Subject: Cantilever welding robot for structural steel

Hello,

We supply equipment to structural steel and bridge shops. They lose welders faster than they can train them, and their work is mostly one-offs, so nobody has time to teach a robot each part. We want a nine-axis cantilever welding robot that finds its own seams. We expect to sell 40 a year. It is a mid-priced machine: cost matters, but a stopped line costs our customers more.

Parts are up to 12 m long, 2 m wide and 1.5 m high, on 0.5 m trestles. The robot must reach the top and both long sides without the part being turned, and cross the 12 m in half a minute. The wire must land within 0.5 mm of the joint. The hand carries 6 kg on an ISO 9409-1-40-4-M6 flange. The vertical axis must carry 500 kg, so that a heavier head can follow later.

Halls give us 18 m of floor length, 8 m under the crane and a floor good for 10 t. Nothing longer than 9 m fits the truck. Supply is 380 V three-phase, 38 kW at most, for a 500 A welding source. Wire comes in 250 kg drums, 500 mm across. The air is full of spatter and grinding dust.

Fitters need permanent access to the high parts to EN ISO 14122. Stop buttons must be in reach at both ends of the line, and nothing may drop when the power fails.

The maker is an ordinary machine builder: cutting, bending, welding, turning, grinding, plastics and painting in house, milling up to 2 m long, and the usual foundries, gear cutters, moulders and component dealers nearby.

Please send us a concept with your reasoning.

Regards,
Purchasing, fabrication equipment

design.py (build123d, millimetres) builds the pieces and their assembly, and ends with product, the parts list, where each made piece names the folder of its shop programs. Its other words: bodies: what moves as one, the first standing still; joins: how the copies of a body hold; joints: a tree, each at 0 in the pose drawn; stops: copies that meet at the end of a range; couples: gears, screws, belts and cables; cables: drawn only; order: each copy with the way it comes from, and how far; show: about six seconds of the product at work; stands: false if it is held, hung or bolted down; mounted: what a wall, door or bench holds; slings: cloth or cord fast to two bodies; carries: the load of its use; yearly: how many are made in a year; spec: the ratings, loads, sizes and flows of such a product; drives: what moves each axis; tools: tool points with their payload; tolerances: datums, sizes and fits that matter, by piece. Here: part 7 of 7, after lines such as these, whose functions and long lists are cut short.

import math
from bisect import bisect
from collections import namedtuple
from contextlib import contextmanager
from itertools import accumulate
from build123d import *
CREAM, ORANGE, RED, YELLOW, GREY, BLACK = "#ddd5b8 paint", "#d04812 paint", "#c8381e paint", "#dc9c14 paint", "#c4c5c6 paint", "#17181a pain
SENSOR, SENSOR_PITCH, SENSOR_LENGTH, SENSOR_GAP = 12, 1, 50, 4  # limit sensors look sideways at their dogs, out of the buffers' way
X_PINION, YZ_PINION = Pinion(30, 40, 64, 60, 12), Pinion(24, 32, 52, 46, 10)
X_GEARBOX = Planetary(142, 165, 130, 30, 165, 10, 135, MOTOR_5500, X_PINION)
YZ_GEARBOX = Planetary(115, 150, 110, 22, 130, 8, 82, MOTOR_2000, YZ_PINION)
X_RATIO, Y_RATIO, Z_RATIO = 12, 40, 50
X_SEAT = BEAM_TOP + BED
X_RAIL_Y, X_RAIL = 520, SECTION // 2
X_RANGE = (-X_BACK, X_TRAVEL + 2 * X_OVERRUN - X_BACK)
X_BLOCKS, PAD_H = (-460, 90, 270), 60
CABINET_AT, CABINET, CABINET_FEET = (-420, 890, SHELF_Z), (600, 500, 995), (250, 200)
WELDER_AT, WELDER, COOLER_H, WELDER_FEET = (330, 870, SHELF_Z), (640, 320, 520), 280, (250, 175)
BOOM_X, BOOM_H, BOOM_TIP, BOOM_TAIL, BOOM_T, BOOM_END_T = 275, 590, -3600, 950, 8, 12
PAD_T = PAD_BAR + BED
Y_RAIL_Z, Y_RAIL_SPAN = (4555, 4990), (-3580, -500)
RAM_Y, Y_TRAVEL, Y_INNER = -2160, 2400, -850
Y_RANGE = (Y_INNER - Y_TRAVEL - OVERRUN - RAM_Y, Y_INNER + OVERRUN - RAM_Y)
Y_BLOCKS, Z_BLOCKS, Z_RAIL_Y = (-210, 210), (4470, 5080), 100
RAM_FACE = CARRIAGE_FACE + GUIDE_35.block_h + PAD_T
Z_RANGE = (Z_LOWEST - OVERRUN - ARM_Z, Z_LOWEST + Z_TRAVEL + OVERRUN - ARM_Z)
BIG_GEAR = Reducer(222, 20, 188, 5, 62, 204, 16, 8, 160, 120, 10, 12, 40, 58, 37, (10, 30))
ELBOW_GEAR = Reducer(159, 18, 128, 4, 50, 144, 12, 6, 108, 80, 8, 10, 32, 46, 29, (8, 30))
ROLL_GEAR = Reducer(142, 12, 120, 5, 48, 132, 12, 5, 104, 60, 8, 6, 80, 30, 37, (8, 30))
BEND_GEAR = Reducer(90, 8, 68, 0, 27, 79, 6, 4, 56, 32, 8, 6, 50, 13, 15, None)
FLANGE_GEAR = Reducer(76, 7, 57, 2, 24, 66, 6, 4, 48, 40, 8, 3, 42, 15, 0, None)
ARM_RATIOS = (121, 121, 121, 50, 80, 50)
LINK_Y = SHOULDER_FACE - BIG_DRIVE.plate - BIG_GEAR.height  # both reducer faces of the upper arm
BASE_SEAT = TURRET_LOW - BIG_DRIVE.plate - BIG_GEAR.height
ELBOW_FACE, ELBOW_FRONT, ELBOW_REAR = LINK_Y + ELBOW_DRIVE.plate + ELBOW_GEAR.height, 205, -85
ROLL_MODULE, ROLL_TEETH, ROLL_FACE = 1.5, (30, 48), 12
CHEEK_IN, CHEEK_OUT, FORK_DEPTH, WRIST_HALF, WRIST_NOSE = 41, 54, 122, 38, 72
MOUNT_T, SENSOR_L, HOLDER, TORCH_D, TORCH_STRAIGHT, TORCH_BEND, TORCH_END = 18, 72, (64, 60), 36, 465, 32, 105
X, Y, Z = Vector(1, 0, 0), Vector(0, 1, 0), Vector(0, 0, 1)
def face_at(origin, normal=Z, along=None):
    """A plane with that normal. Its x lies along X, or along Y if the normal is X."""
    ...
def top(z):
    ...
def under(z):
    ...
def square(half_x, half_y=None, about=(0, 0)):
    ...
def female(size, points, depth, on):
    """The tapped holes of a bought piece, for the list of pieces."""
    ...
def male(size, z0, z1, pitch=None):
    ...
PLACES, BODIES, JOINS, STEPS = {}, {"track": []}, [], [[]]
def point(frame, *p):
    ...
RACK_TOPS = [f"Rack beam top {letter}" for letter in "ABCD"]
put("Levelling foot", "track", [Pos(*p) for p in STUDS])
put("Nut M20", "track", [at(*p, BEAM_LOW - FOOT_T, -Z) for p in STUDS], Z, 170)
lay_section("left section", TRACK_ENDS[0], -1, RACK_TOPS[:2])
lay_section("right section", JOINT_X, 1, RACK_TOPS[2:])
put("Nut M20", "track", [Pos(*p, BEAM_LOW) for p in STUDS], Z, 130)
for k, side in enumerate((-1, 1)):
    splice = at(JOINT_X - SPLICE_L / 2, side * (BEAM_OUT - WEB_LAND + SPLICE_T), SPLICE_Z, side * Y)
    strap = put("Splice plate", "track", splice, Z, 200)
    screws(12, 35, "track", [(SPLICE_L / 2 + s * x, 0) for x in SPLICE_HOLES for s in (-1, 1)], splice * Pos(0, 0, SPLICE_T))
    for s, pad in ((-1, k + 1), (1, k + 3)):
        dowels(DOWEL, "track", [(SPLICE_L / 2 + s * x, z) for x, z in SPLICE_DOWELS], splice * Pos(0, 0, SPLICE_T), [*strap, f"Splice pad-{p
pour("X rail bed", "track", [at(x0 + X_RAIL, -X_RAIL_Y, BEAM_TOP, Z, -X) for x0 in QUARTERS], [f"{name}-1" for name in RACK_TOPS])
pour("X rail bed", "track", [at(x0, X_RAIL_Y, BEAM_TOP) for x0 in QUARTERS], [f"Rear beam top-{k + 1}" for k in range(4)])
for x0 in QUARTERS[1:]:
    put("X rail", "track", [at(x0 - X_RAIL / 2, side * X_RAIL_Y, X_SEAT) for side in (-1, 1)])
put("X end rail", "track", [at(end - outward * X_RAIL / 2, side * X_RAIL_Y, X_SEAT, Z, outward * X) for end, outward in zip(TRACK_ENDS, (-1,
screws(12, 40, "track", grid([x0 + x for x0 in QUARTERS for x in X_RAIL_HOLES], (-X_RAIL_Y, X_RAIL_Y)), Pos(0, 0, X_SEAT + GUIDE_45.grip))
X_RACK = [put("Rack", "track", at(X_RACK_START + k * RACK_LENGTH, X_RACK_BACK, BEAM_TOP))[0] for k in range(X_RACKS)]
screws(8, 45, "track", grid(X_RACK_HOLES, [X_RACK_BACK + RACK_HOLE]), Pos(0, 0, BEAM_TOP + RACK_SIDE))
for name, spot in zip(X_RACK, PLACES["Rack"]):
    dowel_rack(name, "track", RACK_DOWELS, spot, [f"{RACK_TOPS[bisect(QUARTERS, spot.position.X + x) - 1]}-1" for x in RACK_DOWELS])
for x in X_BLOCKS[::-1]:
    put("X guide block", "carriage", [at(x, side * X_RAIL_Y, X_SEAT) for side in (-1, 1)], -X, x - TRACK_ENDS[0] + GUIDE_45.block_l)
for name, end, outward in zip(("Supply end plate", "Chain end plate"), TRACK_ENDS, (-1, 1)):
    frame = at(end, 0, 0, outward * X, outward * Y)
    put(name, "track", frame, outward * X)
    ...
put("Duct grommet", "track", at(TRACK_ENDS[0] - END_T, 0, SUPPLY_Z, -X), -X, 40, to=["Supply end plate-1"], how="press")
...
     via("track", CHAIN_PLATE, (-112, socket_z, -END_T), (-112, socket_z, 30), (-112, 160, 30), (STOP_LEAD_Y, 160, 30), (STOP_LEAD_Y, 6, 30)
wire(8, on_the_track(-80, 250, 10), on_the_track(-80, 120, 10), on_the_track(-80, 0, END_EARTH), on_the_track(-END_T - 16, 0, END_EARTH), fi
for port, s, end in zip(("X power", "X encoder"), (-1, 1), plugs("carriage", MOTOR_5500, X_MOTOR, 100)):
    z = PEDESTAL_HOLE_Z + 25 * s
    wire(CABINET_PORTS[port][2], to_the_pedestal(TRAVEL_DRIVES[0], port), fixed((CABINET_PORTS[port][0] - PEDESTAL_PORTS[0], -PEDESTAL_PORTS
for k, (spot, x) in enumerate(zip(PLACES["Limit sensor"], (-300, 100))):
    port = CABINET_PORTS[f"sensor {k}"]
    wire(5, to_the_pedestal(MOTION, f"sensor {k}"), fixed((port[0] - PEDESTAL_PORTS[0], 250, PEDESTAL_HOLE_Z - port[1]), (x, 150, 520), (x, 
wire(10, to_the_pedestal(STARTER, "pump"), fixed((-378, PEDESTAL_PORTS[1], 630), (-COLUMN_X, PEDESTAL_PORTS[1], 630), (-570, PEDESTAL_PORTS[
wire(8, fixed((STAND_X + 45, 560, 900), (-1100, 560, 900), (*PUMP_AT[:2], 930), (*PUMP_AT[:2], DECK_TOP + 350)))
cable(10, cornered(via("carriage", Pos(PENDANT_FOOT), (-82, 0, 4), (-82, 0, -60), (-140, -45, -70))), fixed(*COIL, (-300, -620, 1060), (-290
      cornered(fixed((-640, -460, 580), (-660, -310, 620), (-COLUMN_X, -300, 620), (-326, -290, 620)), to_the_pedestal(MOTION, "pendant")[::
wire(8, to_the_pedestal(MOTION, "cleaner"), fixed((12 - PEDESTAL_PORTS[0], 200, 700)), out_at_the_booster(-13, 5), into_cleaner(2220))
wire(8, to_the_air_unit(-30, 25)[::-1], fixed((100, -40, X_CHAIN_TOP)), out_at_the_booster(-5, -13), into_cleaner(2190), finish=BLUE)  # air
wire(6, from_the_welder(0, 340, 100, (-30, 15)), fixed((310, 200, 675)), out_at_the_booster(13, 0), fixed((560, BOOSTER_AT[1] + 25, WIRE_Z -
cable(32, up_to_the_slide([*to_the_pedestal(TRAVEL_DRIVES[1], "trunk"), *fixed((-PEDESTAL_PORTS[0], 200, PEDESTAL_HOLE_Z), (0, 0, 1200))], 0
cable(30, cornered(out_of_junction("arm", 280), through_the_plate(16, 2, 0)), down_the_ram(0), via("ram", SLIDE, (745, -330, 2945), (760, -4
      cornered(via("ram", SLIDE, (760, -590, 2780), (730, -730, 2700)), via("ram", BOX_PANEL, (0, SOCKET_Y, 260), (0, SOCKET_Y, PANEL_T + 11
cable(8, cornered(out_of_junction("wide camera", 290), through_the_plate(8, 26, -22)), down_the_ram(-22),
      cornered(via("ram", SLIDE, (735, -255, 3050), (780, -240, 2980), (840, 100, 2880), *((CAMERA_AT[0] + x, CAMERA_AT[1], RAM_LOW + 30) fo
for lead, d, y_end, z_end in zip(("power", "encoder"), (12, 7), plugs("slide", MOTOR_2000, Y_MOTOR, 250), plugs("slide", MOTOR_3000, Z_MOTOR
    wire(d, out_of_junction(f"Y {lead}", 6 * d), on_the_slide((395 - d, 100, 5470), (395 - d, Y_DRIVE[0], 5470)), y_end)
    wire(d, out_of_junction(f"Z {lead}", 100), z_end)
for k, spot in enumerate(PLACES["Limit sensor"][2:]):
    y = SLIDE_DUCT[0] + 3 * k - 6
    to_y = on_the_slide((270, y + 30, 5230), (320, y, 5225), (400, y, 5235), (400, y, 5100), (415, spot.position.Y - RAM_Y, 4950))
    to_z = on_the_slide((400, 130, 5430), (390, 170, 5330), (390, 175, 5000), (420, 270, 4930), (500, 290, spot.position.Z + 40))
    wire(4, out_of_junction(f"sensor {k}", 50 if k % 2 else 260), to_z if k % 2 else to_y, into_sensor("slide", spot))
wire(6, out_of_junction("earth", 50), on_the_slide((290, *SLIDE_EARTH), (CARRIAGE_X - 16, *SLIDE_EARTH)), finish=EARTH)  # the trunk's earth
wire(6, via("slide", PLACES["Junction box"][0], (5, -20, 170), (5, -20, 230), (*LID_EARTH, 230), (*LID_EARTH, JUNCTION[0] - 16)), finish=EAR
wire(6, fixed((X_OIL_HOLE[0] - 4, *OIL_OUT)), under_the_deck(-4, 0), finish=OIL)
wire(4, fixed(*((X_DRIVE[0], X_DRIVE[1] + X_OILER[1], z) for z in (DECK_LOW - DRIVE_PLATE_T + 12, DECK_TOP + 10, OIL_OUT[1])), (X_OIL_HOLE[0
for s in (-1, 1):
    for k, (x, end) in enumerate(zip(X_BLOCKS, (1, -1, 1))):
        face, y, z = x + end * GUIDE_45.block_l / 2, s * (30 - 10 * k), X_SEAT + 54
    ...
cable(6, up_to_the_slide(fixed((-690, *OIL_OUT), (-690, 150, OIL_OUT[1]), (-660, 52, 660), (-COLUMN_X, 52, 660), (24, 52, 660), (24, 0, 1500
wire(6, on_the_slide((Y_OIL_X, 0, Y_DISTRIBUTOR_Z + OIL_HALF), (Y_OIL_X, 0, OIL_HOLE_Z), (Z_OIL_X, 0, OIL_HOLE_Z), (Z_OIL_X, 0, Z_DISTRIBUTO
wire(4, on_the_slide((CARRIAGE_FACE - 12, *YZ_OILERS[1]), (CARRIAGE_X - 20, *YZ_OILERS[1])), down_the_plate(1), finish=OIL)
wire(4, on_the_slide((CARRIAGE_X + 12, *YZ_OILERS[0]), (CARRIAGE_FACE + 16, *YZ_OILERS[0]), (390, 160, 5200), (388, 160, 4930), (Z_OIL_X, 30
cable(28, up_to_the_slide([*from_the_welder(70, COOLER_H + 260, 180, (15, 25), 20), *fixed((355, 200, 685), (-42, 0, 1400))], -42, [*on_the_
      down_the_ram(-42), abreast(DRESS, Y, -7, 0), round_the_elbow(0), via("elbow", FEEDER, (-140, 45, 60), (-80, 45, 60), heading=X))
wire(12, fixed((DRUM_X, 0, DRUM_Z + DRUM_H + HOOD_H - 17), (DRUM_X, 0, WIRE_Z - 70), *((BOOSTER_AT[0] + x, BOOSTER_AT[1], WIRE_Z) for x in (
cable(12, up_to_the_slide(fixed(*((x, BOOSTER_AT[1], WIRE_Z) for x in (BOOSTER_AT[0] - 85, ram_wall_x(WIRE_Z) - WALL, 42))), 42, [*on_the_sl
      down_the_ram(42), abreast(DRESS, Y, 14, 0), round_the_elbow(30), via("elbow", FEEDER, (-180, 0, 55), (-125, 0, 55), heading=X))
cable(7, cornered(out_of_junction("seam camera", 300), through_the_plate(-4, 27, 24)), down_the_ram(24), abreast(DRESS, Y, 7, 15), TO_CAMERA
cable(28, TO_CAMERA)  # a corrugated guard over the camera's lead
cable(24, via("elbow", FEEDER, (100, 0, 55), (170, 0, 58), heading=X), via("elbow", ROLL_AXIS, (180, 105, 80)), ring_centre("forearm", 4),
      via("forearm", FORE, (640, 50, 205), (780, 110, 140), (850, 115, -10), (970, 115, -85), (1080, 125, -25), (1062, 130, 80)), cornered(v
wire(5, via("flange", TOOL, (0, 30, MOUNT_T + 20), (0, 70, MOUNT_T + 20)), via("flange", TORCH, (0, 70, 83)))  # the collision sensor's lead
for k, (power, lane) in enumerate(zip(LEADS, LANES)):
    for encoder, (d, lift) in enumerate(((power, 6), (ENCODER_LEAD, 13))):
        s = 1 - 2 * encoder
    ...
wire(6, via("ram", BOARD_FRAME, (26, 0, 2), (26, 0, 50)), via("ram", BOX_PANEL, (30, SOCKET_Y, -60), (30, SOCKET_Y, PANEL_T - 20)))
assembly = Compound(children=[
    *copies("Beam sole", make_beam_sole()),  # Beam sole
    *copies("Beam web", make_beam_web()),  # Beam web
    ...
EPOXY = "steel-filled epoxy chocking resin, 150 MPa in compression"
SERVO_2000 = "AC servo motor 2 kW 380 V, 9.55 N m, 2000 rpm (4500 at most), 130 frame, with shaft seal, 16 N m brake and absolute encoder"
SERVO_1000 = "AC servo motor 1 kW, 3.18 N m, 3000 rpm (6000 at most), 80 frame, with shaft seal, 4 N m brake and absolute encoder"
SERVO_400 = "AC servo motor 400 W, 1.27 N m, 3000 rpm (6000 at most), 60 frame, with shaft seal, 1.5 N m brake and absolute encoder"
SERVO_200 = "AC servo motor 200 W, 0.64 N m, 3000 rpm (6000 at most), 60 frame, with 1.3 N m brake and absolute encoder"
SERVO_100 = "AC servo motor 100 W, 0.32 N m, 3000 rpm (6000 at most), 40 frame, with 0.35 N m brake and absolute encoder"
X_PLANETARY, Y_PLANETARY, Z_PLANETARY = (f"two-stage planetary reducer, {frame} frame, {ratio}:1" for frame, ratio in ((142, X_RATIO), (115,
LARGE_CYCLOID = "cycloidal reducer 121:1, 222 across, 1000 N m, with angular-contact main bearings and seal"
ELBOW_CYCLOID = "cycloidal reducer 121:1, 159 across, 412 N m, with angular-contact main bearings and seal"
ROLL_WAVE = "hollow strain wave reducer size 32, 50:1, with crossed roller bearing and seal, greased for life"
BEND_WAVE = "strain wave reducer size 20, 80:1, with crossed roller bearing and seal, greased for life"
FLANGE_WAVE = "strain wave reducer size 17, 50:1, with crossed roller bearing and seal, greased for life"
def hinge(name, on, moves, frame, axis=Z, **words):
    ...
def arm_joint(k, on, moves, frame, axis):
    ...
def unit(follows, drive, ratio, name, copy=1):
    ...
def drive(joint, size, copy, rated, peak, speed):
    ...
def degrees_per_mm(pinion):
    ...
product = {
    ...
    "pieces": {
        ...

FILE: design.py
        "Motor brake 2 kW": {"bought": SERVO_2000, "finish": BLACK, "material": "steel", "grams": 1900},
        "Motor encoder 2 kW": {"bought": SERVO_2000, "finish": BLACK, "material": "aluminium", "grams": 400},
        "X reducer case": {"bought": X_PLANETARY, "finish": BLACK, "material": "steel", "grams": 11000, "threads": gearbox_threads(X_GEARBOX)},
        "X reducer output": {"bought": X_PLANETARY, "finish": "steel", "material": "steel", "grams": 5500, "threads": female(12, [(0, 0)], 28, top(X_GEARBOX.reach - 1))},
        "X reducer input": {"bought": X_PLANETARY, "finish": "steel", "material": "steel", "grams": 900},
        "Y reducer case": {"bought": Y_PLANETARY, "finish": "#3a3c40 paint", "material": "steel", "grams": 5600, "threads": gearbox_threads(YZ_GEARBOX)},
        "Y reducer output": {"bought": Y_PLANETARY, "finish": "steel", "material": "steel", "grams": 2900, "threads": female(10, [(0, 0)], 28, top(YZ_GEARBOX.reach - 1))},
        "Y reducer input": {"bought": Y_PLANETARY, "finish": "steel", "material": "steel", "grams": 500},
        "Z reducer case": {"bought": Z_PLANETARY, "finish": "#3a3c40 paint", "material": "steel", "grams": 5600, "threads": gearbox_threads(YZ_GEARBOX)},
        "Z reducer output": {"bought": Z_PLANETARY, "finish": "steel", "material": "steel", "grams": 2900, "threads": female(10, [(0, 0)], 28, top(YZ_GEARBOX.reach - 1))},
        "Z reducer input": {"bought": Z_PLANETARY, "finish": "steel", "material": "steel", "grams": 500},
        "Limit sensor": {"bought": "inductive proximity sensor M12 x 1, 24 V, 8 mm range", "finish": "steel", "material": "brass", "grams": 30, "threads": male(SENSOR, 0, SENSOR_LENGTH, SENSOR_PITCH)},
        "Sensor lock nut": {"bought": "ISO4035 M12x1", "finish": "zinc steel"},
        "Drive plate washer": {"bought": "ISO7089 M16", "finish": "zinc steel"},
        "Terminal box": {"bought": "terminal box 240 x 90 x 170 with terminals", "finish": CREAM, "material": "steel", "grams": 2400},
        "Lubrication pump": {"bought": "central lubrication pump 380 V 90 W with 4 l tank", "finish": "#232426 paint", "material": "steel", "grams": 11000},
        "Oil distributor": {"bought": "single-line oil distributor with eight metering valves", "finish": "aluminium", "material": "aluminium", "grams": 130},
        "Felt oiler": {"bought": "felt lubricating roller 54 x 30 on a hollow M8 axle, 28 stem", "finish": "#c8b890 fabric", "material": "felt", "grams": 70, "threads": male(8, 0, -12)},
        "Long felt oiler": {"bought": "felt lubricating roller 54 x 30 on a hollow M8 axle, 85 stem", "finish": "#c8b890 fabric", "material": "felt", "grams": 130, "threads": male(8, 0, -12)},
        "Air unit": {"bought": "air filter and regulator G1/2 on a stand", "finish": "aluminium", "material": "aluminium", "grams": 1900},
        "Column grommet": {"bought": "cable grommet for a 50 hole", "finish": "black rubber", "material": "rubber", "grams": 12},
        "Pedestal grommet": {"bought": "cable grommet for a 155 hole", "finish": "black rubber", "material": "rubber", "grams": 40},
        "Window grommet": {"bought": "cable grommet for a 140 x 100 window", "finish": "black rubber", "material": "rubber", "grams": 40},
        "Shelf grommet": {"bought": "cable grommet for an 80 hole", "finish": "black rubber", "material": "rubber", "grams": 20},
        "Teach pendant": {"bought": "teach pendant 24 V with two-channel emergency stop button", "finish": "#45464c plastic", "material": "ABS", "grams": 1400},
        "Torch cleaner": {"bought": "torch cleaning station 24 V with reamer and wire cutter", "finish": "#55585a paint", "material": "steel", "grams": 14000},
        "Wire booster": {"bought": "wire assist feeder 24 V 60 W, torque-controlled, in an insulating housing", "finish": "#45464c plastic", "material": "PA6", "grams": 3200},
        "Boom grommet": {"bought": "cable grommet for a 150 hole", "finish": "black rubber", "material": "rubber", "grams": 35},
        "Ladder gate": {"bought": "self-closing ladder gate 450 wide, with weld-on spring hinge and stop tab", "finish": YELLOW, "material": "steel", "grams": 4500},
        "Y rail": {"bought": "linear guide size 35, profile rail 3080 long", "finish": "steel", "material": "steel", "grams": 19400},
        "Y rail bed": {"bought": EPOXY, "finish": "dark grey plastic", "material": "resin", "grams": 1450},
        "Y guide block": {"bought": "linear guide size 35, block HGH35CA", "finish": "steel", "material": "steel", "grams": 1450, "threads": female(8, square(25), 12, top(55))},
        "Z guide block": {"bought": "linear guide size 35, block HGH35CA, preloaded", "finish": "steel", "material": "steel", "grams": 1450, "threads": female(8, square(25), 12, top(55))},
        "Z rail": {"bought": "linear guide size 35, profile rail 2400 long", "finish": "steel", "material": "steel", "grams": 15100},
        "Z rail bed": {"bought": EPOXY, "finish": "dark grey plastic", "material": "resin", "grams": 1100},
        "Buffer": {"bought": "polyurethane buffer 40 x 40 with M8 stud", "finish": "black rubber", "material": "TPU", "grams": 60, "threads": male(8, 0, -10)},
        "Earth nut": {"bought": "ISO4032 M8", "finish": "zinc steel"},
        "Junction box": {"bought": "sheet steel junction box 290 x 175 x 290 with terminals", "finish": "#3c3e42 paint", "material": "steel", "grams": 5200, "threads": female(6, JUNCTION_LID, 10, top(JUNCTION[0]))},
        "Junction box entry seal": {"bought": "split multi-cable entry seal with strain relief, IP54, for a 130 hole", "finish": "black rubber", "material": "rubber", "grams": 160},
        "Bellows": {"bought": "way cover bellows of flame-resistant fabric, with end frames", "finish": "black fabric", "material": "fabric", "grams": 2600},
        "Wide camera": {"bought": "3D line-laser camera 24 V, 2 to 4 m, Ethernet", "finish": BLACK, "material": "aluminium", "grams": 2100},
        "Y drag chain": {"bought": "drag chain 156 x 55, R125, with end brackets", "finish": "black plastic", "material": "PA6", "grams": 6500},
        "Z drag chain": {"bought": "drag chain 156 x 55, R165, with end brackets", "finish": "black plastic", "material": "PA6", "grams": 8000},
        "Cabinet": {"bought": "steel enclosure 600 x 500 x 995, IP54, with mounting panel", "finish": "#2c3138 paint", "material": "steel", "grams": 62000, "threads": female(5, PANEL_HOLES, 7, face_at((0, PANEL_Y, 0), Y)) + female(6, HINGE_HOLES + DOOR_SCREWS, 8, face_at((0, CABINET[1] / 2, 0), Y)) + female(12, [TOWER_AT], 8, top(CABINET[2])) + female(6, RESISTOR_HOLES, 8, top(CABINET[2])) + female(4, FAN_HOLES, 6, FAN_FACE) + female(4, FAN_HOLES, 6, OUTLET_FACE)},
        "Filter fan": {"bought": "inlet filter fan 24 V 20 W, 170 m3/h, IP54, for a 125 cut-out", "finish": "#8a8d90 plastic", "material": "PA6", "grams": 800},
        "Outlet filter": {"bought": "outlet filter with mat, IP54, for a 125 cut-out", "finish": "#8a8d90 plastic", "material": "PA6", "grams": 250},
        "Cabinet door": {"bought": "enclosure door with hinges and the main switch's lockable handle", "finish": "#3a4450 paint", "material": "steel", "grams": 11000, "threads": female(6, DOOR_STOP_HOLES, DOOR_T + DOOR_GAP, top(DOOR_T))},
        "Door gasket": {"bought": "self-adhesive foam gasket 10 x 6, EPDM", "finish": "black rubber", "material": "foam", "grams": 30},
        "Cabinet entry seal": {"bought": "split multi-cable entry seal with strain relief, IP54, for a 160 hole", "finish": "black rubber", "material": "rubber", "grams": 400},
        "Travel servo drive": {"bought": "servo drive 380 V 7.5 kW, 50 A peak, brake output, safe torque off", "finish": "#cfd2d4 plastic", "material": "aluminium", "grams": 5200},
        "Arm servo drive": {"bought": "servo drive 380 V 2 kW, 20 A peak, brake output, safe torque off", "finish": "#cfd2d4 plastic", "material": "aluminium", "grams": 1700},
        "Motion controller": {"bought": "nine-axis EtherCAT motion controller 24 V with I/O", "finish": "#2a2c30 plastic", "material": "aluminium", "grams": 1800},
        "Power supply": {"bought": "power supply 380 V to 24 V 20 A", "finish": "aluminium", "material": "aluminium", "grams": 1500},
        "Main contactor": {"bought": "contactor 380 V 80 A, 24 V coil", "finish": "#8a8d90 plastic", "material": "PA6", "grams": 1100},
        "Safety relay": {"bought": "two-channel safety relay 24 V", "finish": "#e8c020 plastic", "material": "PA6", "grams": 300},
        "Main switch": {"bought": "main switch 380 V 63 A with 63 A gG fuses and door shaft", "finish": "#45464c plastic", "material": "PA6", "grams": 1300},
        "Breaker 40 A": {"bought": "three-pole circuit breaker 380 V D40", "finish": "#d8dadc plastic", "material": "PA6", "grams": 380},
        "Breaker 32 A": {"bought": "three-pole circuit breaker 380 V C32", "finish": "#d8dadc plastic", "material": "PA6", "grams": 380},
        "Breaker 16 A": {"bought": "three-pole circuit breaker 380 V C16", "finish": "#d8dadc plastic", "material": "PA6", "grams": 380},
        "Breaker 4 A": {"bought": "three-pole circuit breaker 380 V C4", "finish": "#d8dadc plastic", "material": "PA6", "grams": 380},
        "Pump starter": {"bought": "compact motor starter 380 V with overload and short-circuit trip, 0.15 to 0.6 A, 24 V coil", "finish": "#d8dadc plastic", "material": "PA6", "grams": 500},
        "Circuit protector": {"bought": "electronic circuit protector 24 V, eight channels of 1 to 10 A", "finish": "#d8dadc plastic", "material": "PA6", "grams": 250},
        "Encoder battery": {"bought": "encoder battery unit 3.6 V for three axes, fused at 100 mA", "finish": "#d8dadc plastic", "material": "PA6", "grams": 150},
        "Signal tower": {"bought": "three-tier signal tower 24 V", "finish": "#e0502a plastic", "material": "PC", "grams": 450, "threads": male(12, 0, -14)},
        "Resistor box": {"bought": "braking resistors 1.5 kW in a guard", "finish": "#b8a888 paint", "material": "steel", "grams": 6000},
        "Water cooler": {"bought": "torch water cooler 380 V 260 W", "finish": "#1d1f22 paint", "material": "steel", "grams": 22000, "threads": female(8, square(WELDER_FEET[0], 146), 14, top(COOLER_H))},
        "Welding power source": {"bought": "pulsed MIG power source 380 V 500 A", "finish": "#1d1f22 paint", "material": "steel", "grams": 55000},
        "Wire drum": {"bought": "fibreboard drum of 1.2 mm welding wire, 250 kg", "finish": "#8a6238 paint", "material": "card", "grams": 258000},
        "Drum hood": {"bought": "conical hood for a 500 mm wire drum", "finish": "clear", "material": "PC", "grams": 1300},
        "Motor stator 1 kW": {"bought": SERVO_1000, "finish": BLACK, "material": "steel", "grams": 2100},
        "Motor rotor 1 kW": {"bought": SERVO_1000, "finish": "steel", "material": "steel", "grams": 900},
        "Motor brake 1 kW": {"bought": SERVO_1000, "finish": BLACK, "material": "steel", "grams": 700},
        "Motor encoder 1 kW": {"bought": SERVO_1000, "finish": BLACK, "material": "aluminium", "grams": 150},
        "Motor stator 400 W": {"bought": SERVO_400, "finish": BLACK, "material": "steel", "grams": 850},
        "Motor rotor 400 W": {"bought": SERVO_400, "finish": "steel", "material": "steel", "grams": 350},
        "Motor brake 400 W": {"bought": SERVO_400, "finish": BLACK, "material": "steel", "grams": 380},
        "Motor encoder 400 W": {"bought": SERVO_400, "finish": BLACK, "material": "aluminium", "grams": 80},
        "Motor stator 200 W": {"bought": SERVO_200, "finish": BLACK, "material": "steel", "grams": 560},
        "Motor rotor 200 W": {"bought": SERVO_200, "finish": "steel", "material": "steel", "grams": 250},
        "Motor brake 200 W": {"bought": SERVO_200, "finish": BLACK, "material": "steel", "grams": 360},
        "Motor encoder 200 W": {"bought": SERVO_200, "finish": BLACK, "material": "aluminium", "grams": 80},
        "Motor stator 100 W": {"bought": SERVO_100, "finish": BLACK, "material": "steel", "grams": 290},
        "Motor rotor 100 W": {"bought": SERVO_100, "finish": "steel", "material": "steel", "grams": 110},
        "Motor brake 100 W": {"bought": SERVO_100, "finish": BLACK, "material": "steel", "grams": 170},
        "Motor encoder 100 W": {"bought": SERVO_100, "finish": BLACK, "material": "aluminium", "grams": 40},
        "Large reducer case": {"bought": LARGE_CYCLOID, "finish": ORANGE, "material": "steel", "grams": 4300},
        "Large reducer bearing": {"bought": LARGE_CYCLOID, "finish": "steel", "material": "steel", "grams": 400},
        "Large reducer seal": {"bought": LARGE_CYCLOID, "finish": "black rubber", "material": "rubber NBR", "grams": 30},

        "Large reducer output": {"bought": LARGE_CYCLOID, "finish": "steel", "material": "steel", "grams": 7500, "threads": reducer_threads(BIG_GEAR)},
        "Large reducer input": {"bought": LARGE_CYCLOID, "finish": "steel", "material": "steel", "grams": 420},
        "Elbow reducer case": {"bought": ELBOW_CYCLOID, "finish": ORANGE, "material": "steel", "grams": 2200},
        "Elbow reducer bearing": {"bought": ELBOW_CYCLOID, "finish": "steel", "material": "steel", "grams": 160},
        "Elbow reducer seal": {"bought": ELBOW_CYCLOID, "finish": "black rubber", "material": "rubber NBR", "grams": 15},
        "Elbow reducer output": {"bought": ELBOW_CYCLOID, "finish": "steel", "material": "steel", "grams": 3300, "threads": reducer_threads(ELBOW_GEAR)},
        "Elbow reducer input": {"bought": ELBOW_CYCLOID, "finish": "steel", "material": "steel", "grams": 200},
        "Roll reducer case": {"bought": ROLL_WAVE, "finish": ORANGE, "material": "steel", "grams": 1000},
        "Roll reducer bearing": {"bought": ROLL_WAVE, "finish": "steel", "material": "steel", "grams": 90},
        "Roll reducer seal": {"bought": ROLL_WAVE, "finish": "black rubber", "material": "rubber NBR", "grams": 8},
        "Roll reducer output": {"bought": ROLL_WAVE, "finish": "steel", "material": "steel", "grams": 1400, "threads": reducer_threads(ROLL_GEAR)},
        "Roll reducer input": {"bought": ROLL_WAVE, "finish": "steel", "material": "steel", "grams": 520},
        "Bend reducer case": {"bought": BEND_WAVE, "finish": "blackened steel", "material": "steel", "grams": 340},
        "Bend reducer bearing": {"bought": BEND_WAVE, "finish": "steel", "material": "steel", "grams": 20},
        "Bend reducer seal": {"bought": BEND_WAVE, "finish": "black rubber", "material": "rubber NBR", "grams": 2},
        "Bend reducer output": {"bought": BEND_WAVE, "finish": "steel", "material": "steel", "grams": 330, "threads": reducer_threads(BEND_GEAR)},
        "Bend reducer input": {"bought": BEND_WAVE, "finish": "steel", "material": "steel", "grams": 195},
        "Flange reducer case": {"bought": FLANGE_WAVE, "finish": "blackened steel", "material": "steel", "grams": 210},
        "Flange reducer bearing": {"bought": FLANGE_WAVE, "finish": "steel", "material": "steel", "grams": 12},
        "Flange reducer seal": {"bought": FLANGE_WAVE, "finish": "black rubber", "material": "rubber NBR", "grams": 1},
        "Flange reducer output": {"bought": FLANGE_WAVE, "finish": "steel", "material": "steel", "grams": 190, "threads": reducer_threads(FLANGE_GEAR)},
        "Flange reducer input": {"bought": FLANGE_WAVE, "finish": "steel", "material": "steel", "grams": 150},
        "Roll bearing outer ring": {"bought": "sealed ball bearing 6907-2RS", "finish": "steel", "material": "steel", "grams": 50},
        "Roll bearing inner ring": {"bought": "sealed ball bearing 6907-2RS", "finish": "steel", "material": "steel", "grams": 25},
        "Guard tube bearing outer ring": {"bought": "sealed ball bearing 6805-2RS", "finish": "steel", "material": "steel", "grams": 14},
        "Guard tube bearing inner ring": {"bought": "sealed ball bearing 6805-2RS", "finish": "steel", "material": "steel", "grams": 8},
        "Wrist bearing outer ring": {"bought": "sealed ball bearing 6807-2RS", "finish": "steel", "material": "steel", "grams": 19},
        "Wrist bearing inner ring": {"bought": "sealed ball bearing 6807-2RS", "finish": "steel", "material": "steel", "grams": 10},
        "Motor pulley": {"bought": "timing pulley 5M, 24 teeth, 14 bore with keyway", "finish": "aluminium", "material": "aluminium", "grams": 40, "threads": female(4, [(0, 0)], 6, face_at((-13, 0, -10), -X))},
        "Reducer pulley": {"bought": "timing pulley 5M, 30 teeth, 14 bore with keyway", "finish": "aluminium", "material": "aluminium", "grams": 60, "threads": female(4, [(0, 0)], 6, face_at((-13, 0, -10), -X))},
        "Wrist belt": {"bought": "toothed belt 500-5M-9", "finish": "black rubber", "material": "rubber", "grams": 18},
        "Arm connector": {"bought": "keyed modular heavy-duty connector size 24B, 500 V: 6 poles of 40 A, 16 of 16 A, 50 of 4 A", "finish": "#b4b6b8 paint", "material": "aluminium", "grams": 850},
        "Board standoff": {"bought": "hexagon standoff M3 x 12, tapped through", "finish": "brass", "material": "brass", "grams": 2, "threads": female(3, [(0, 0)], 12, top(12))},
        "Wire feeder": {"bought": "four-roll wire feeder 24 V 90 W", "finish": "#b8402a paint", "material": "aluminium", "grams": 5500},
        "Hose holder": {"bought": "hinged hose holder, 44 bore, with M8 stud", "finish": "black plastic", "material": "PA6", "grams": 60, "threads": male(8, 0, -12)},
        "Collision sensor": {"bought": "torch collision sensor 24 V", "finish": BLACK, "material": "aluminium", "grams": 850, "threads": female(5, HOLDER_HOLES, 14, top(SENSOR_L))},
        "Welding torch": {"bought": "water-cooled robot MIG torch 500 A, long neck", "finish": "#b8aca4 paint", "material": "brass", "grams": 1500},
        "Seam camera": {"bought": "line-laser seam camera 24 V, Ethernet", "finish": "#b81c18 paint", "material": "aluminium", "grams": 800, "threads": female(5, [(x, -y) for x, y in SEAM_CAMERA_HOLES], 10, under(0))},
        "Trunnion grommet": {"bought": "cable bush for a 24 hole", "finish": "black rubber", "material": "rubber", "grams": 4},
        "Wrist access cap": {"bought": "blanking plug for a 40 hole", "finish": "black rubber", "material": "rubber", "grams": 9},
        "Harness grommet": {"bought": "cable bush for a 40 hole", "finish": "black rubber", "material": "rubber", "grams": 14},
        "Flange pin": {"bought": "ISO2338 6x16", "finish": "steel"},
        "Diamond pin 8x30": {"bought": "hardened diamond locating pin 8 x 30", "finish": "steel", "material": "steel", "grams": 10},
        "Diamond pin 10x30": {"bought": "hardened diamond locating pin 10 x 30", "finish": "steel", "material": "steel", "grams": 15},
        "Grease nipple": {"bought": "grease nipple DIN 71412 A M6", "finish": "zinc steel", "material": "steel", "grams": 3, "threads": male(6, 0, -5.5)},
        "Grease plug": {"bought": "ISO7380 M6x10", "finish": "zinc steel"},
        "O-ring 50x1.5": {"bought": "ORING 50x1.5", "finish": "black rubber", "material": "rubber NBR"},
        "O-ring 57x1.5": {"bought": "ORING 57x1.5", "finish": "black rubber", "material": "rubber NBR"},
        "O-ring 70x1.5": {"bought": "ORING 70x1.5", "finish": "black rubber", "material": "rubber NBR"},
        "O-ring 110x1.5": {"bought": "ORING 110x1.5", "finish": "black rubber", "material": "rubber NBR"},
        "O-ring 128x1.5": {"bought": "ORING 128x1.5", "finish": "black rubber", "material": "rubber NBR"},
        "O-ring 188x1.5": {"bought": "ORING 188x1.5", "finish": "black rubber", "material": "rubber NBR"},
        "Dowel 6x16": {"bought": "ISO2338 6x16", "finish": "steel"},
        "Dowel 10x40": {"bought": "ISO2338 10x40", "finish": "steel"},
        "Dowel 12x40": {"bought": "ISO2338 12x40", "finish": "steel"},
        "Dowel 16x50": {"bought": "ISO2338 16x50", "finish": "steel"},
        "Bolt M20x50": {"bought": "ISO4017 M20x50", "finish": "blackened steel"},
        "Button screw M5x8, thread lock": {"bought": "ISO7380 M5x8", "finish": "zinc steel"},
        "Button screw M5x10, thread lock": {"bought": "ISO7380 M5x10", "finish": "zinc steel"},
        "Button screw M6x10, thread lock": {"bought": "ISO7380 M6x10", "finish": "zinc steel"},
        "Button screw M6x12, thread lock": {"bought": "ISO7380 M6x12", "finish": "zinc steel"},
        "Button screw M6x25, thread lock": {"bought": "ISO7380 M6x25", "finish": "zinc steel"},
        "Screw M3x8, thread lock": {"bought": "ISO4762 M3x8", "finish": "blackened steel"},
        "Screw M3x10, thread lock": {"bought": "ISO4762 M3x10", "finish": "blackened steel"},
        "Screw M3x12, thread lock": {"bought": "ISO4762 M3x12", "finish": "blackened steel"},
        "Screw M4x10, thread lock": {"bought": "ISO4762 M4x10", "finish": "blackened steel"},
        "Screw M4x12, thread lock": {"bought": "ISO4762 M4x12", "finish": "blackened steel"},
        "Screw M4x16, thread lock": {"bought": "ISO4762 M4x16", "finish": "blackened steel"},
        "Screw M4x20, thread lock": {"bought": "ISO4762 M4x20", "finish": "blackened steel"},
        "Screw M4x25, thread lock": {"bought": "ISO4762 M4x25", "finish": "blackened steel"},
        "Screw M5x8, thread lock": {"bought": "ISO4762 M5x8", "finish": "blackened steel"},
        "Screw M5x12, thread lock": {"bought": "ISO4762 M5x12", "finish": "blackened steel"},
        "Screw M5x16, thread lock": {"bought": "ISO4762 M5x16", "finish": "blackened steel"},
        "Screw M5x20, thread lock": {"bought": "ISO4762 M5x20", "finish": "blackened steel"},
        "Screw M5x25, thread lock": {"bought": "ISO4762 M5x25", "finish": "blackened steel"},
        "Screw M5x70, thread lock": {"bought": "ISO4762 M5x70", "finish": "blackened steel"},
        "Screw M6x16, thread lock": {"bought": "ISO4762 M6x16", "finish": "blackened steel"},
        "Screw M6x20, thread lock": {"bought": "ISO4762 M6x20", "finish": "blackened steel"},
        "Screw M6x25, thread lock": {"bought": "ISO4762 M6x25", "finish": "blackened steel"},
        "Screw M6x30, thread lock": {"bought": "ISO4762 M6x30", "finish": "blackened steel"},
        "Screw M6x40, thread lock": {"bought": "ISO4762 M6x40", "finish": "blackened steel"},
        "Screw M6x50, thread lock": {"bought": "ISO4762 M6x50", "finish": "blackened steel"},
        "Screw M6x75, thread lock": {"bought": "ISO4762 M6x75", "finish": "blackened steel"},
        "Screw M8x16, thread lock": {"bought": "ISO4762 M8x16", "finish": "blackened steel"},
        "Screw M8x20, thread lock": {"bought": "ISO4762 M8x20", "finish": "blackened steel"},
        "Screw M8x25, thread lock": {"bought": "ISO4762 M8x25", "finish": "blackened steel"},
        "Screw M8x30, thread lock": {"bought": "ISO4762 M8x30", "finish": "blackened steel"},
        "Screw M8x35, thread lock": {"bought": "ISO4762 M8x35", "finish": "blackened steel"},
        "Screw M8x40, thread lock": {"bought": "ISO4762 M8x40", "finish": "blackened steel"},
        "Screw M8x45, thread lock": {"bought": "ISO4762 M8x45", "finish": "blackened steel"},
        "Screw M8x50, thread lock": {"bought": "ISO4762 M8x50", "finish": "blackened steel"},
        "Screw M10x16, thread lock": {"bought": "ISO4762 M10x16", "finish": "blackened steel"},
        "Screw M10x25, thread lock": {"bought": "ISO4762 M10x25", "finish": "blackened steel"},
        "Screw M10x35, thread lock": {"bought": "ISO4762 M10x35", "finish": "blackened steel"},
        "Screw M10x40, thread lock": {"bought": "ISO4762 M10x40", "finish": "blackened steel"},
        "Screw M10x100, thread lock": {"bought": "ISO4762 M10x100", "finish": "blackened steel"},
        "Screw M12x16, thread lock": {"bought": "ISO4762 M12x16", "finish": "blackened steel"},
        "Screw M12x25, thread lock": {"bought": "ISO4762 M12x25", "finish": "blackened steel"},
        "Screw M12x35, thread lock": {"bought": "ISO4762 M12x35", "finish": "blackened steel"},
        "Screw M12x40, thread lock": {"bought": "ISO4762 M12x40", "finish": "blackened steel"},
        "Screw M16x45": {"bought": "ISO4762 M16x45", "finish": "blackened steel"},
        "Set screw M4x6, thread lock": {"bought": "ISO4026 M4x6", "finish": "blackened steel"},
        "Set screw M4x8, thread lock": {"bought": "ISO4026 M4x8", "finish": "blackened steel"},
        "Set screw M8x12, thread lock": {"bought": "ISO4026 M8x12", "finish": "blackened steel"},
    },
    "bodies": BODIES,
    "joins": JOINS,
    "joints": [
        {"name": "X", "type": "slide", "on": "track", "moves": "carriage", "at": [X_BLOCKS[1], -X_RAIL_Y, X_SEAT + 25], "axis": [1, 0, 0], "range": list(X_RANGE)},
        {"name": "Y", "type": "slide", "on": "carriage", "moves": "slide", "at": [BOOM_X + PAD_T + 20, RAM_Y, Y_RAIL_Z[0]], "axis": [0, 1, 0], "range": list(Y_RANGE)},
        {"name": "Z", "type": "slide", "on": "slide", "moves": "ram", "at": [RAM_FACE - PAD_T - 20, RAM_Y + Z_RAIL_Y, Z_BLOCKS[0]], "axis": [0, 0, 1], "range": list(Z_RANGE)},
        arm_joint(0, "ram", "turret", BASE * Pos(0, 0, BASE_SEAT + 30), Z),
        arm_joint(1, "turret", "upper arm", UPPER * Pos(0, LINK_Y + 30, 0), Y),
        arm_joint(2, "upper arm", "elbow", ELBOW * Pos(0, LINK_Y + 25, 0), Y),
        arm_joint(3, "elbow", "forearm", FORE * Pos(ELBOW_FRONT + 15, 0, 0), X),
        arm_joint(4, "forearm", "wrist", HAND, Y),
        arm_joint(5, "wrist", "flange", TOOL * Pos(0, 0, -25), Z),
        *(hinge(f"{axis} {part}", on, f"{axis} {part}", frame) for axis, on, frame in (("X", "carriage", X_FRAME), ("Y", "slide", Y_FRAME), ("Z", "slide", Z_FRAME)) for part in ("pinion", "rotor")),
        hinge("J1 rotor", "turret", "J1 rotor", J1_FRAME),
        hinge("J2 rotor", "turret", "J2 rotor", J2_FRAME),
        hinge("J3 rotor", "elbow", "J3 rotor", J3_FRAME),
        hinge("J4 shaft", "elbow", "J4 shaft", ROLL_AXIS, X),
        hinge("J4 rotor", "elbow", "J4 rotor", J4_MOTOR),
        hinge("J5 input", "forearm", "J5 input", HAND * Pos(0, CHEEK_OUT, 0), Y),
        hinge("J5 rotor", "forearm", "J5 rotor", J5_MOTOR),
        hinge("J6 rotor", "wrist", "J6 rotor", J6_FRAME),
    ],
    "stops": [
        {"joint": "X", "at": X_RANGE[0], "between": ["X stop lug-1", "X buffer-1"]},
        {"joint": "X", "at": X_RANGE[1], "between": ["X stop lug-2", "X buffer-2"]},
        {"joint": "Y", "at": Y_RANGE[0], "between": ["Buffer-1", Y_DOGS[0]]},
        {"joint": "Y", "at": Y_RANGE[1], "between": ["Buffer-3", Y_DOGS[1]]},
        {"joint": "Z", "at": Z_RANGE[0], "between": ["Buffer-4", Z_DOGS[0]]},
        {"joint": "Z", "at": Z_RANGE[1], "between": ["Buffer-2", Z_DOGS[1]]},
    ],
    "couples": [
        {"follows": "X pinion", "drive": "X", "ratio": degrees_per_mm(X_PINION), "between": ["X pinion-1", X_RACK[0]]},  # and the six racks butted to it
        {"follows": "Y pinion", "drive": "Y", "ratio": degrees_per_mm(YZ_PINION), "between": ["Pinion-1", "Long rack-1"]},
        {"follows": "Z pinion", "drive": "Z", "ratio": -degrees_per_mm(YZ_PINION), "between": ["Pinion-2", Z_RACK[0]]},
        unit("X rotor", "X pinion", X_RATIO, "X"),
        unit("Y rotor", "Y pinion", Y_RATIO, "Y"),
        unit("Z rotor", "Z pinion", Z_RATIO, "Z"),
        unit("J1 rotor", "J1", ARM_RATIOS[0], "Large"),
        unit("J2 rotor", "J2", -ARM_RATIOS[1], "Large", 2),
        unit("J3 rotor", "J3", ARM_RATIOS[2], "Elbow"),
        unit("J4 shaft", "J4", -ARM_RATIOS[3], "Roll"),
        {"follows": "J4 rotor", "drive": "J4 shaft", "ratio": -ROLL_TEETH[1] / ROLL_TEETH[0], "between": ["Roll pinion-1", "Roll wheel-1"]},
        unit("J5 input", "J5", -ARM_RATIOS[4], "Bend"),
        {"follows": "J5 rotor", "drive": "J5 input", "between": ["Motor pulley-1", "Reducer pulley-1"], "belt": "Wrist belt-1"},
        unit("J6 rotor", "J6", -ARM_RATIOS[5], "Flange"),
    ],
    "drives": [
        drive("X", "5.5 kW", 1, 8400, 17000, 500),
        drive("Y", "2 kW", 1, 9500, 16000, 150),
        drive("Z", "3 kW", 1, 11000, 20000, 150),  # what the reducer bears; the motor could give more
        drive("J1", "2 kW", 2, 950, 1960, 203),
        drive("J2", "2 kW", 3, 950, 1960, 203),
        drive("J3", "1 kW", 1, 325, 900, 214),
        drive("J4", "400 W", 1, 72, 200, 392),
        drive("J5", "200 W", 1, 34, 74, 276),
        drive("J6", "100 W", 1, 12, 34, 720),
    ],
    "tools": [{"on": "Tool flange-1", "at": point(TOOL, 0, 0, 0), "payload_kg": 6}],
    "slings": [["Bellows-1", "slide", "ram"], ["X drag chain-1", "track", "carriage"], ["Y drag chain-1", "carriage", "slide"], ["Z drag chain-1", "slide", "ram"]],

    # Rails: 380 V 3-phase 63 A from the hall, through the main switch and its fuses. The main contactor passes it on by 16 mm2 and short 4 mm2 taps to the branches:
    #   C32 to the X drive (4 mm2), C16 each to the Y drive, the Z drive and the six arm drives together (2.5 mm2, 3.4 kVA), D40 to the welding source and its cooler (6 mm2), and the pump's starter, set to 0.3 A.
    #   24 V 20 A from the power supply, which a C4 feeds ahead of the contactor. The circuit protector shares it out: controller with its sensors, cleaner and signal tower (4 A), safety relay and
    #   contactor coil (2 A), fan (2 A), logic and brakes of the travel drives (6 A) and of the arm drives (6 A), and by the trunk the cameras and the Y and Z sensors (2 A).
    #   From the welding source 24 V to the wire booster and the feeder, and 500 A at 40 V to the torch and back by the work lead. Torch and feeder are insulated from the arm.
    #   3.6 V, fused at 100 mA, keeps the encoders counting: from the battery board for the arm, from the cabinet's battery unit for X, Y and Z.
    # X motor (5.5 kW, 21 A, 50 A peak), its brake and encoder: travel drive 1, by leads of their own, 4 x 6 mm2.
    # Y motor (2 kW, 18 A peak) and Z motor (3 kW, 25 A peak), brakes and encoders: travel drives 2 and 3, by the trunk to the junction box, 4 x 2.5 mm2 each.
    # Each travel drive has a braking resistor of its own in the box on the cabinet; a stop of X from full speed gives 700 J.
    # J1 and J2 (2 kW, 18 A peak), J3 (1 kW), J4 (400 W), J5 (200 W), J6 (100 W), brakes and encoders: arm drives 1 to 6, by the trunk, the arm's connector and the harness's twelve leads.
    # Each motor's power lead has an earth core, which bonds the link that carries it; it is drawn within the lead
    # The X limit sensors go straight to the controller's inputs; those of Y and Z, and both cameras (Ethernet), by the junction box and the trunk; the collision sensor by the hose package and the welder's control lead.
    # Stop buttons on the pendant, the cabinet's door and both ends of the track, and the socket for the cell's gates: two channels in series to the safety relay.
    #   It drops the contactor and the safe torque off inputs of all nine drives; all brakes close without power. The pendant's other cores go to the controller.
    "cables": CABLES,
    "order": STEPS[0],
    "show": [
        {"move": {"X": 700, "Y": -750, "Z": 90, "J1": 30, "J2": 22, "J3": -14, "J4": 15, "J5": 6, "J6": 50}, "seconds": 1.5},
        {"move": {"Z": -200, "J1": 0, "J2": 38, "J3": -34, "J4": 0, "J5": 14, "J6": 130}, "seconds": 1},
        {"move": {"Y": 500}, "seconds": 1.6, "steady": True},
        {"move": {"J4": -20, "J5": 0, "J6": 40}, "seconds": 0.4},
        {"move": {"X": 100}, "seconds": 0.8, "steady": True},
        {"move": {"X": 0, "Y": 0, "Z": 0, "J2": 0, "J3": 0, "J4": 0, "J6": 0}, "seconds": 1},
    ],
    "carries": [{"on": ["Arm adapter-1"], "newtons": 4900}, {"on": ["Platform-1"], "newtons": 1500}, {"on": ["Rung-6"], "newtons": 1500}],
    "tolerances": {"together": [*(["Rack", seat] for seat in (*RACK_TOPS, "Z rack pad")), ["Long rack", "Upper Y pad"], ["Splice plate", "Splice pad"], ["Column foot flange", "Pedestal flange"],
                                ["Boom base plate", "Column head flange"], ["Arm adapter", "Ram foot"], ["Arm base", "Arm adapter"]]},
    "stands": False,
    "mounted": [f"{name}-{k + 1}" for name in ("Levelling foot", "Stop post foot", "Floor screw") for k in range(len(PLACES[name]))],
    "spec": {"grams": 8000000, "size": [17500, None, None], "volts": 380, "watts": 38000, "mates": [["Tool flange-1", "PCD 40"]]},
}
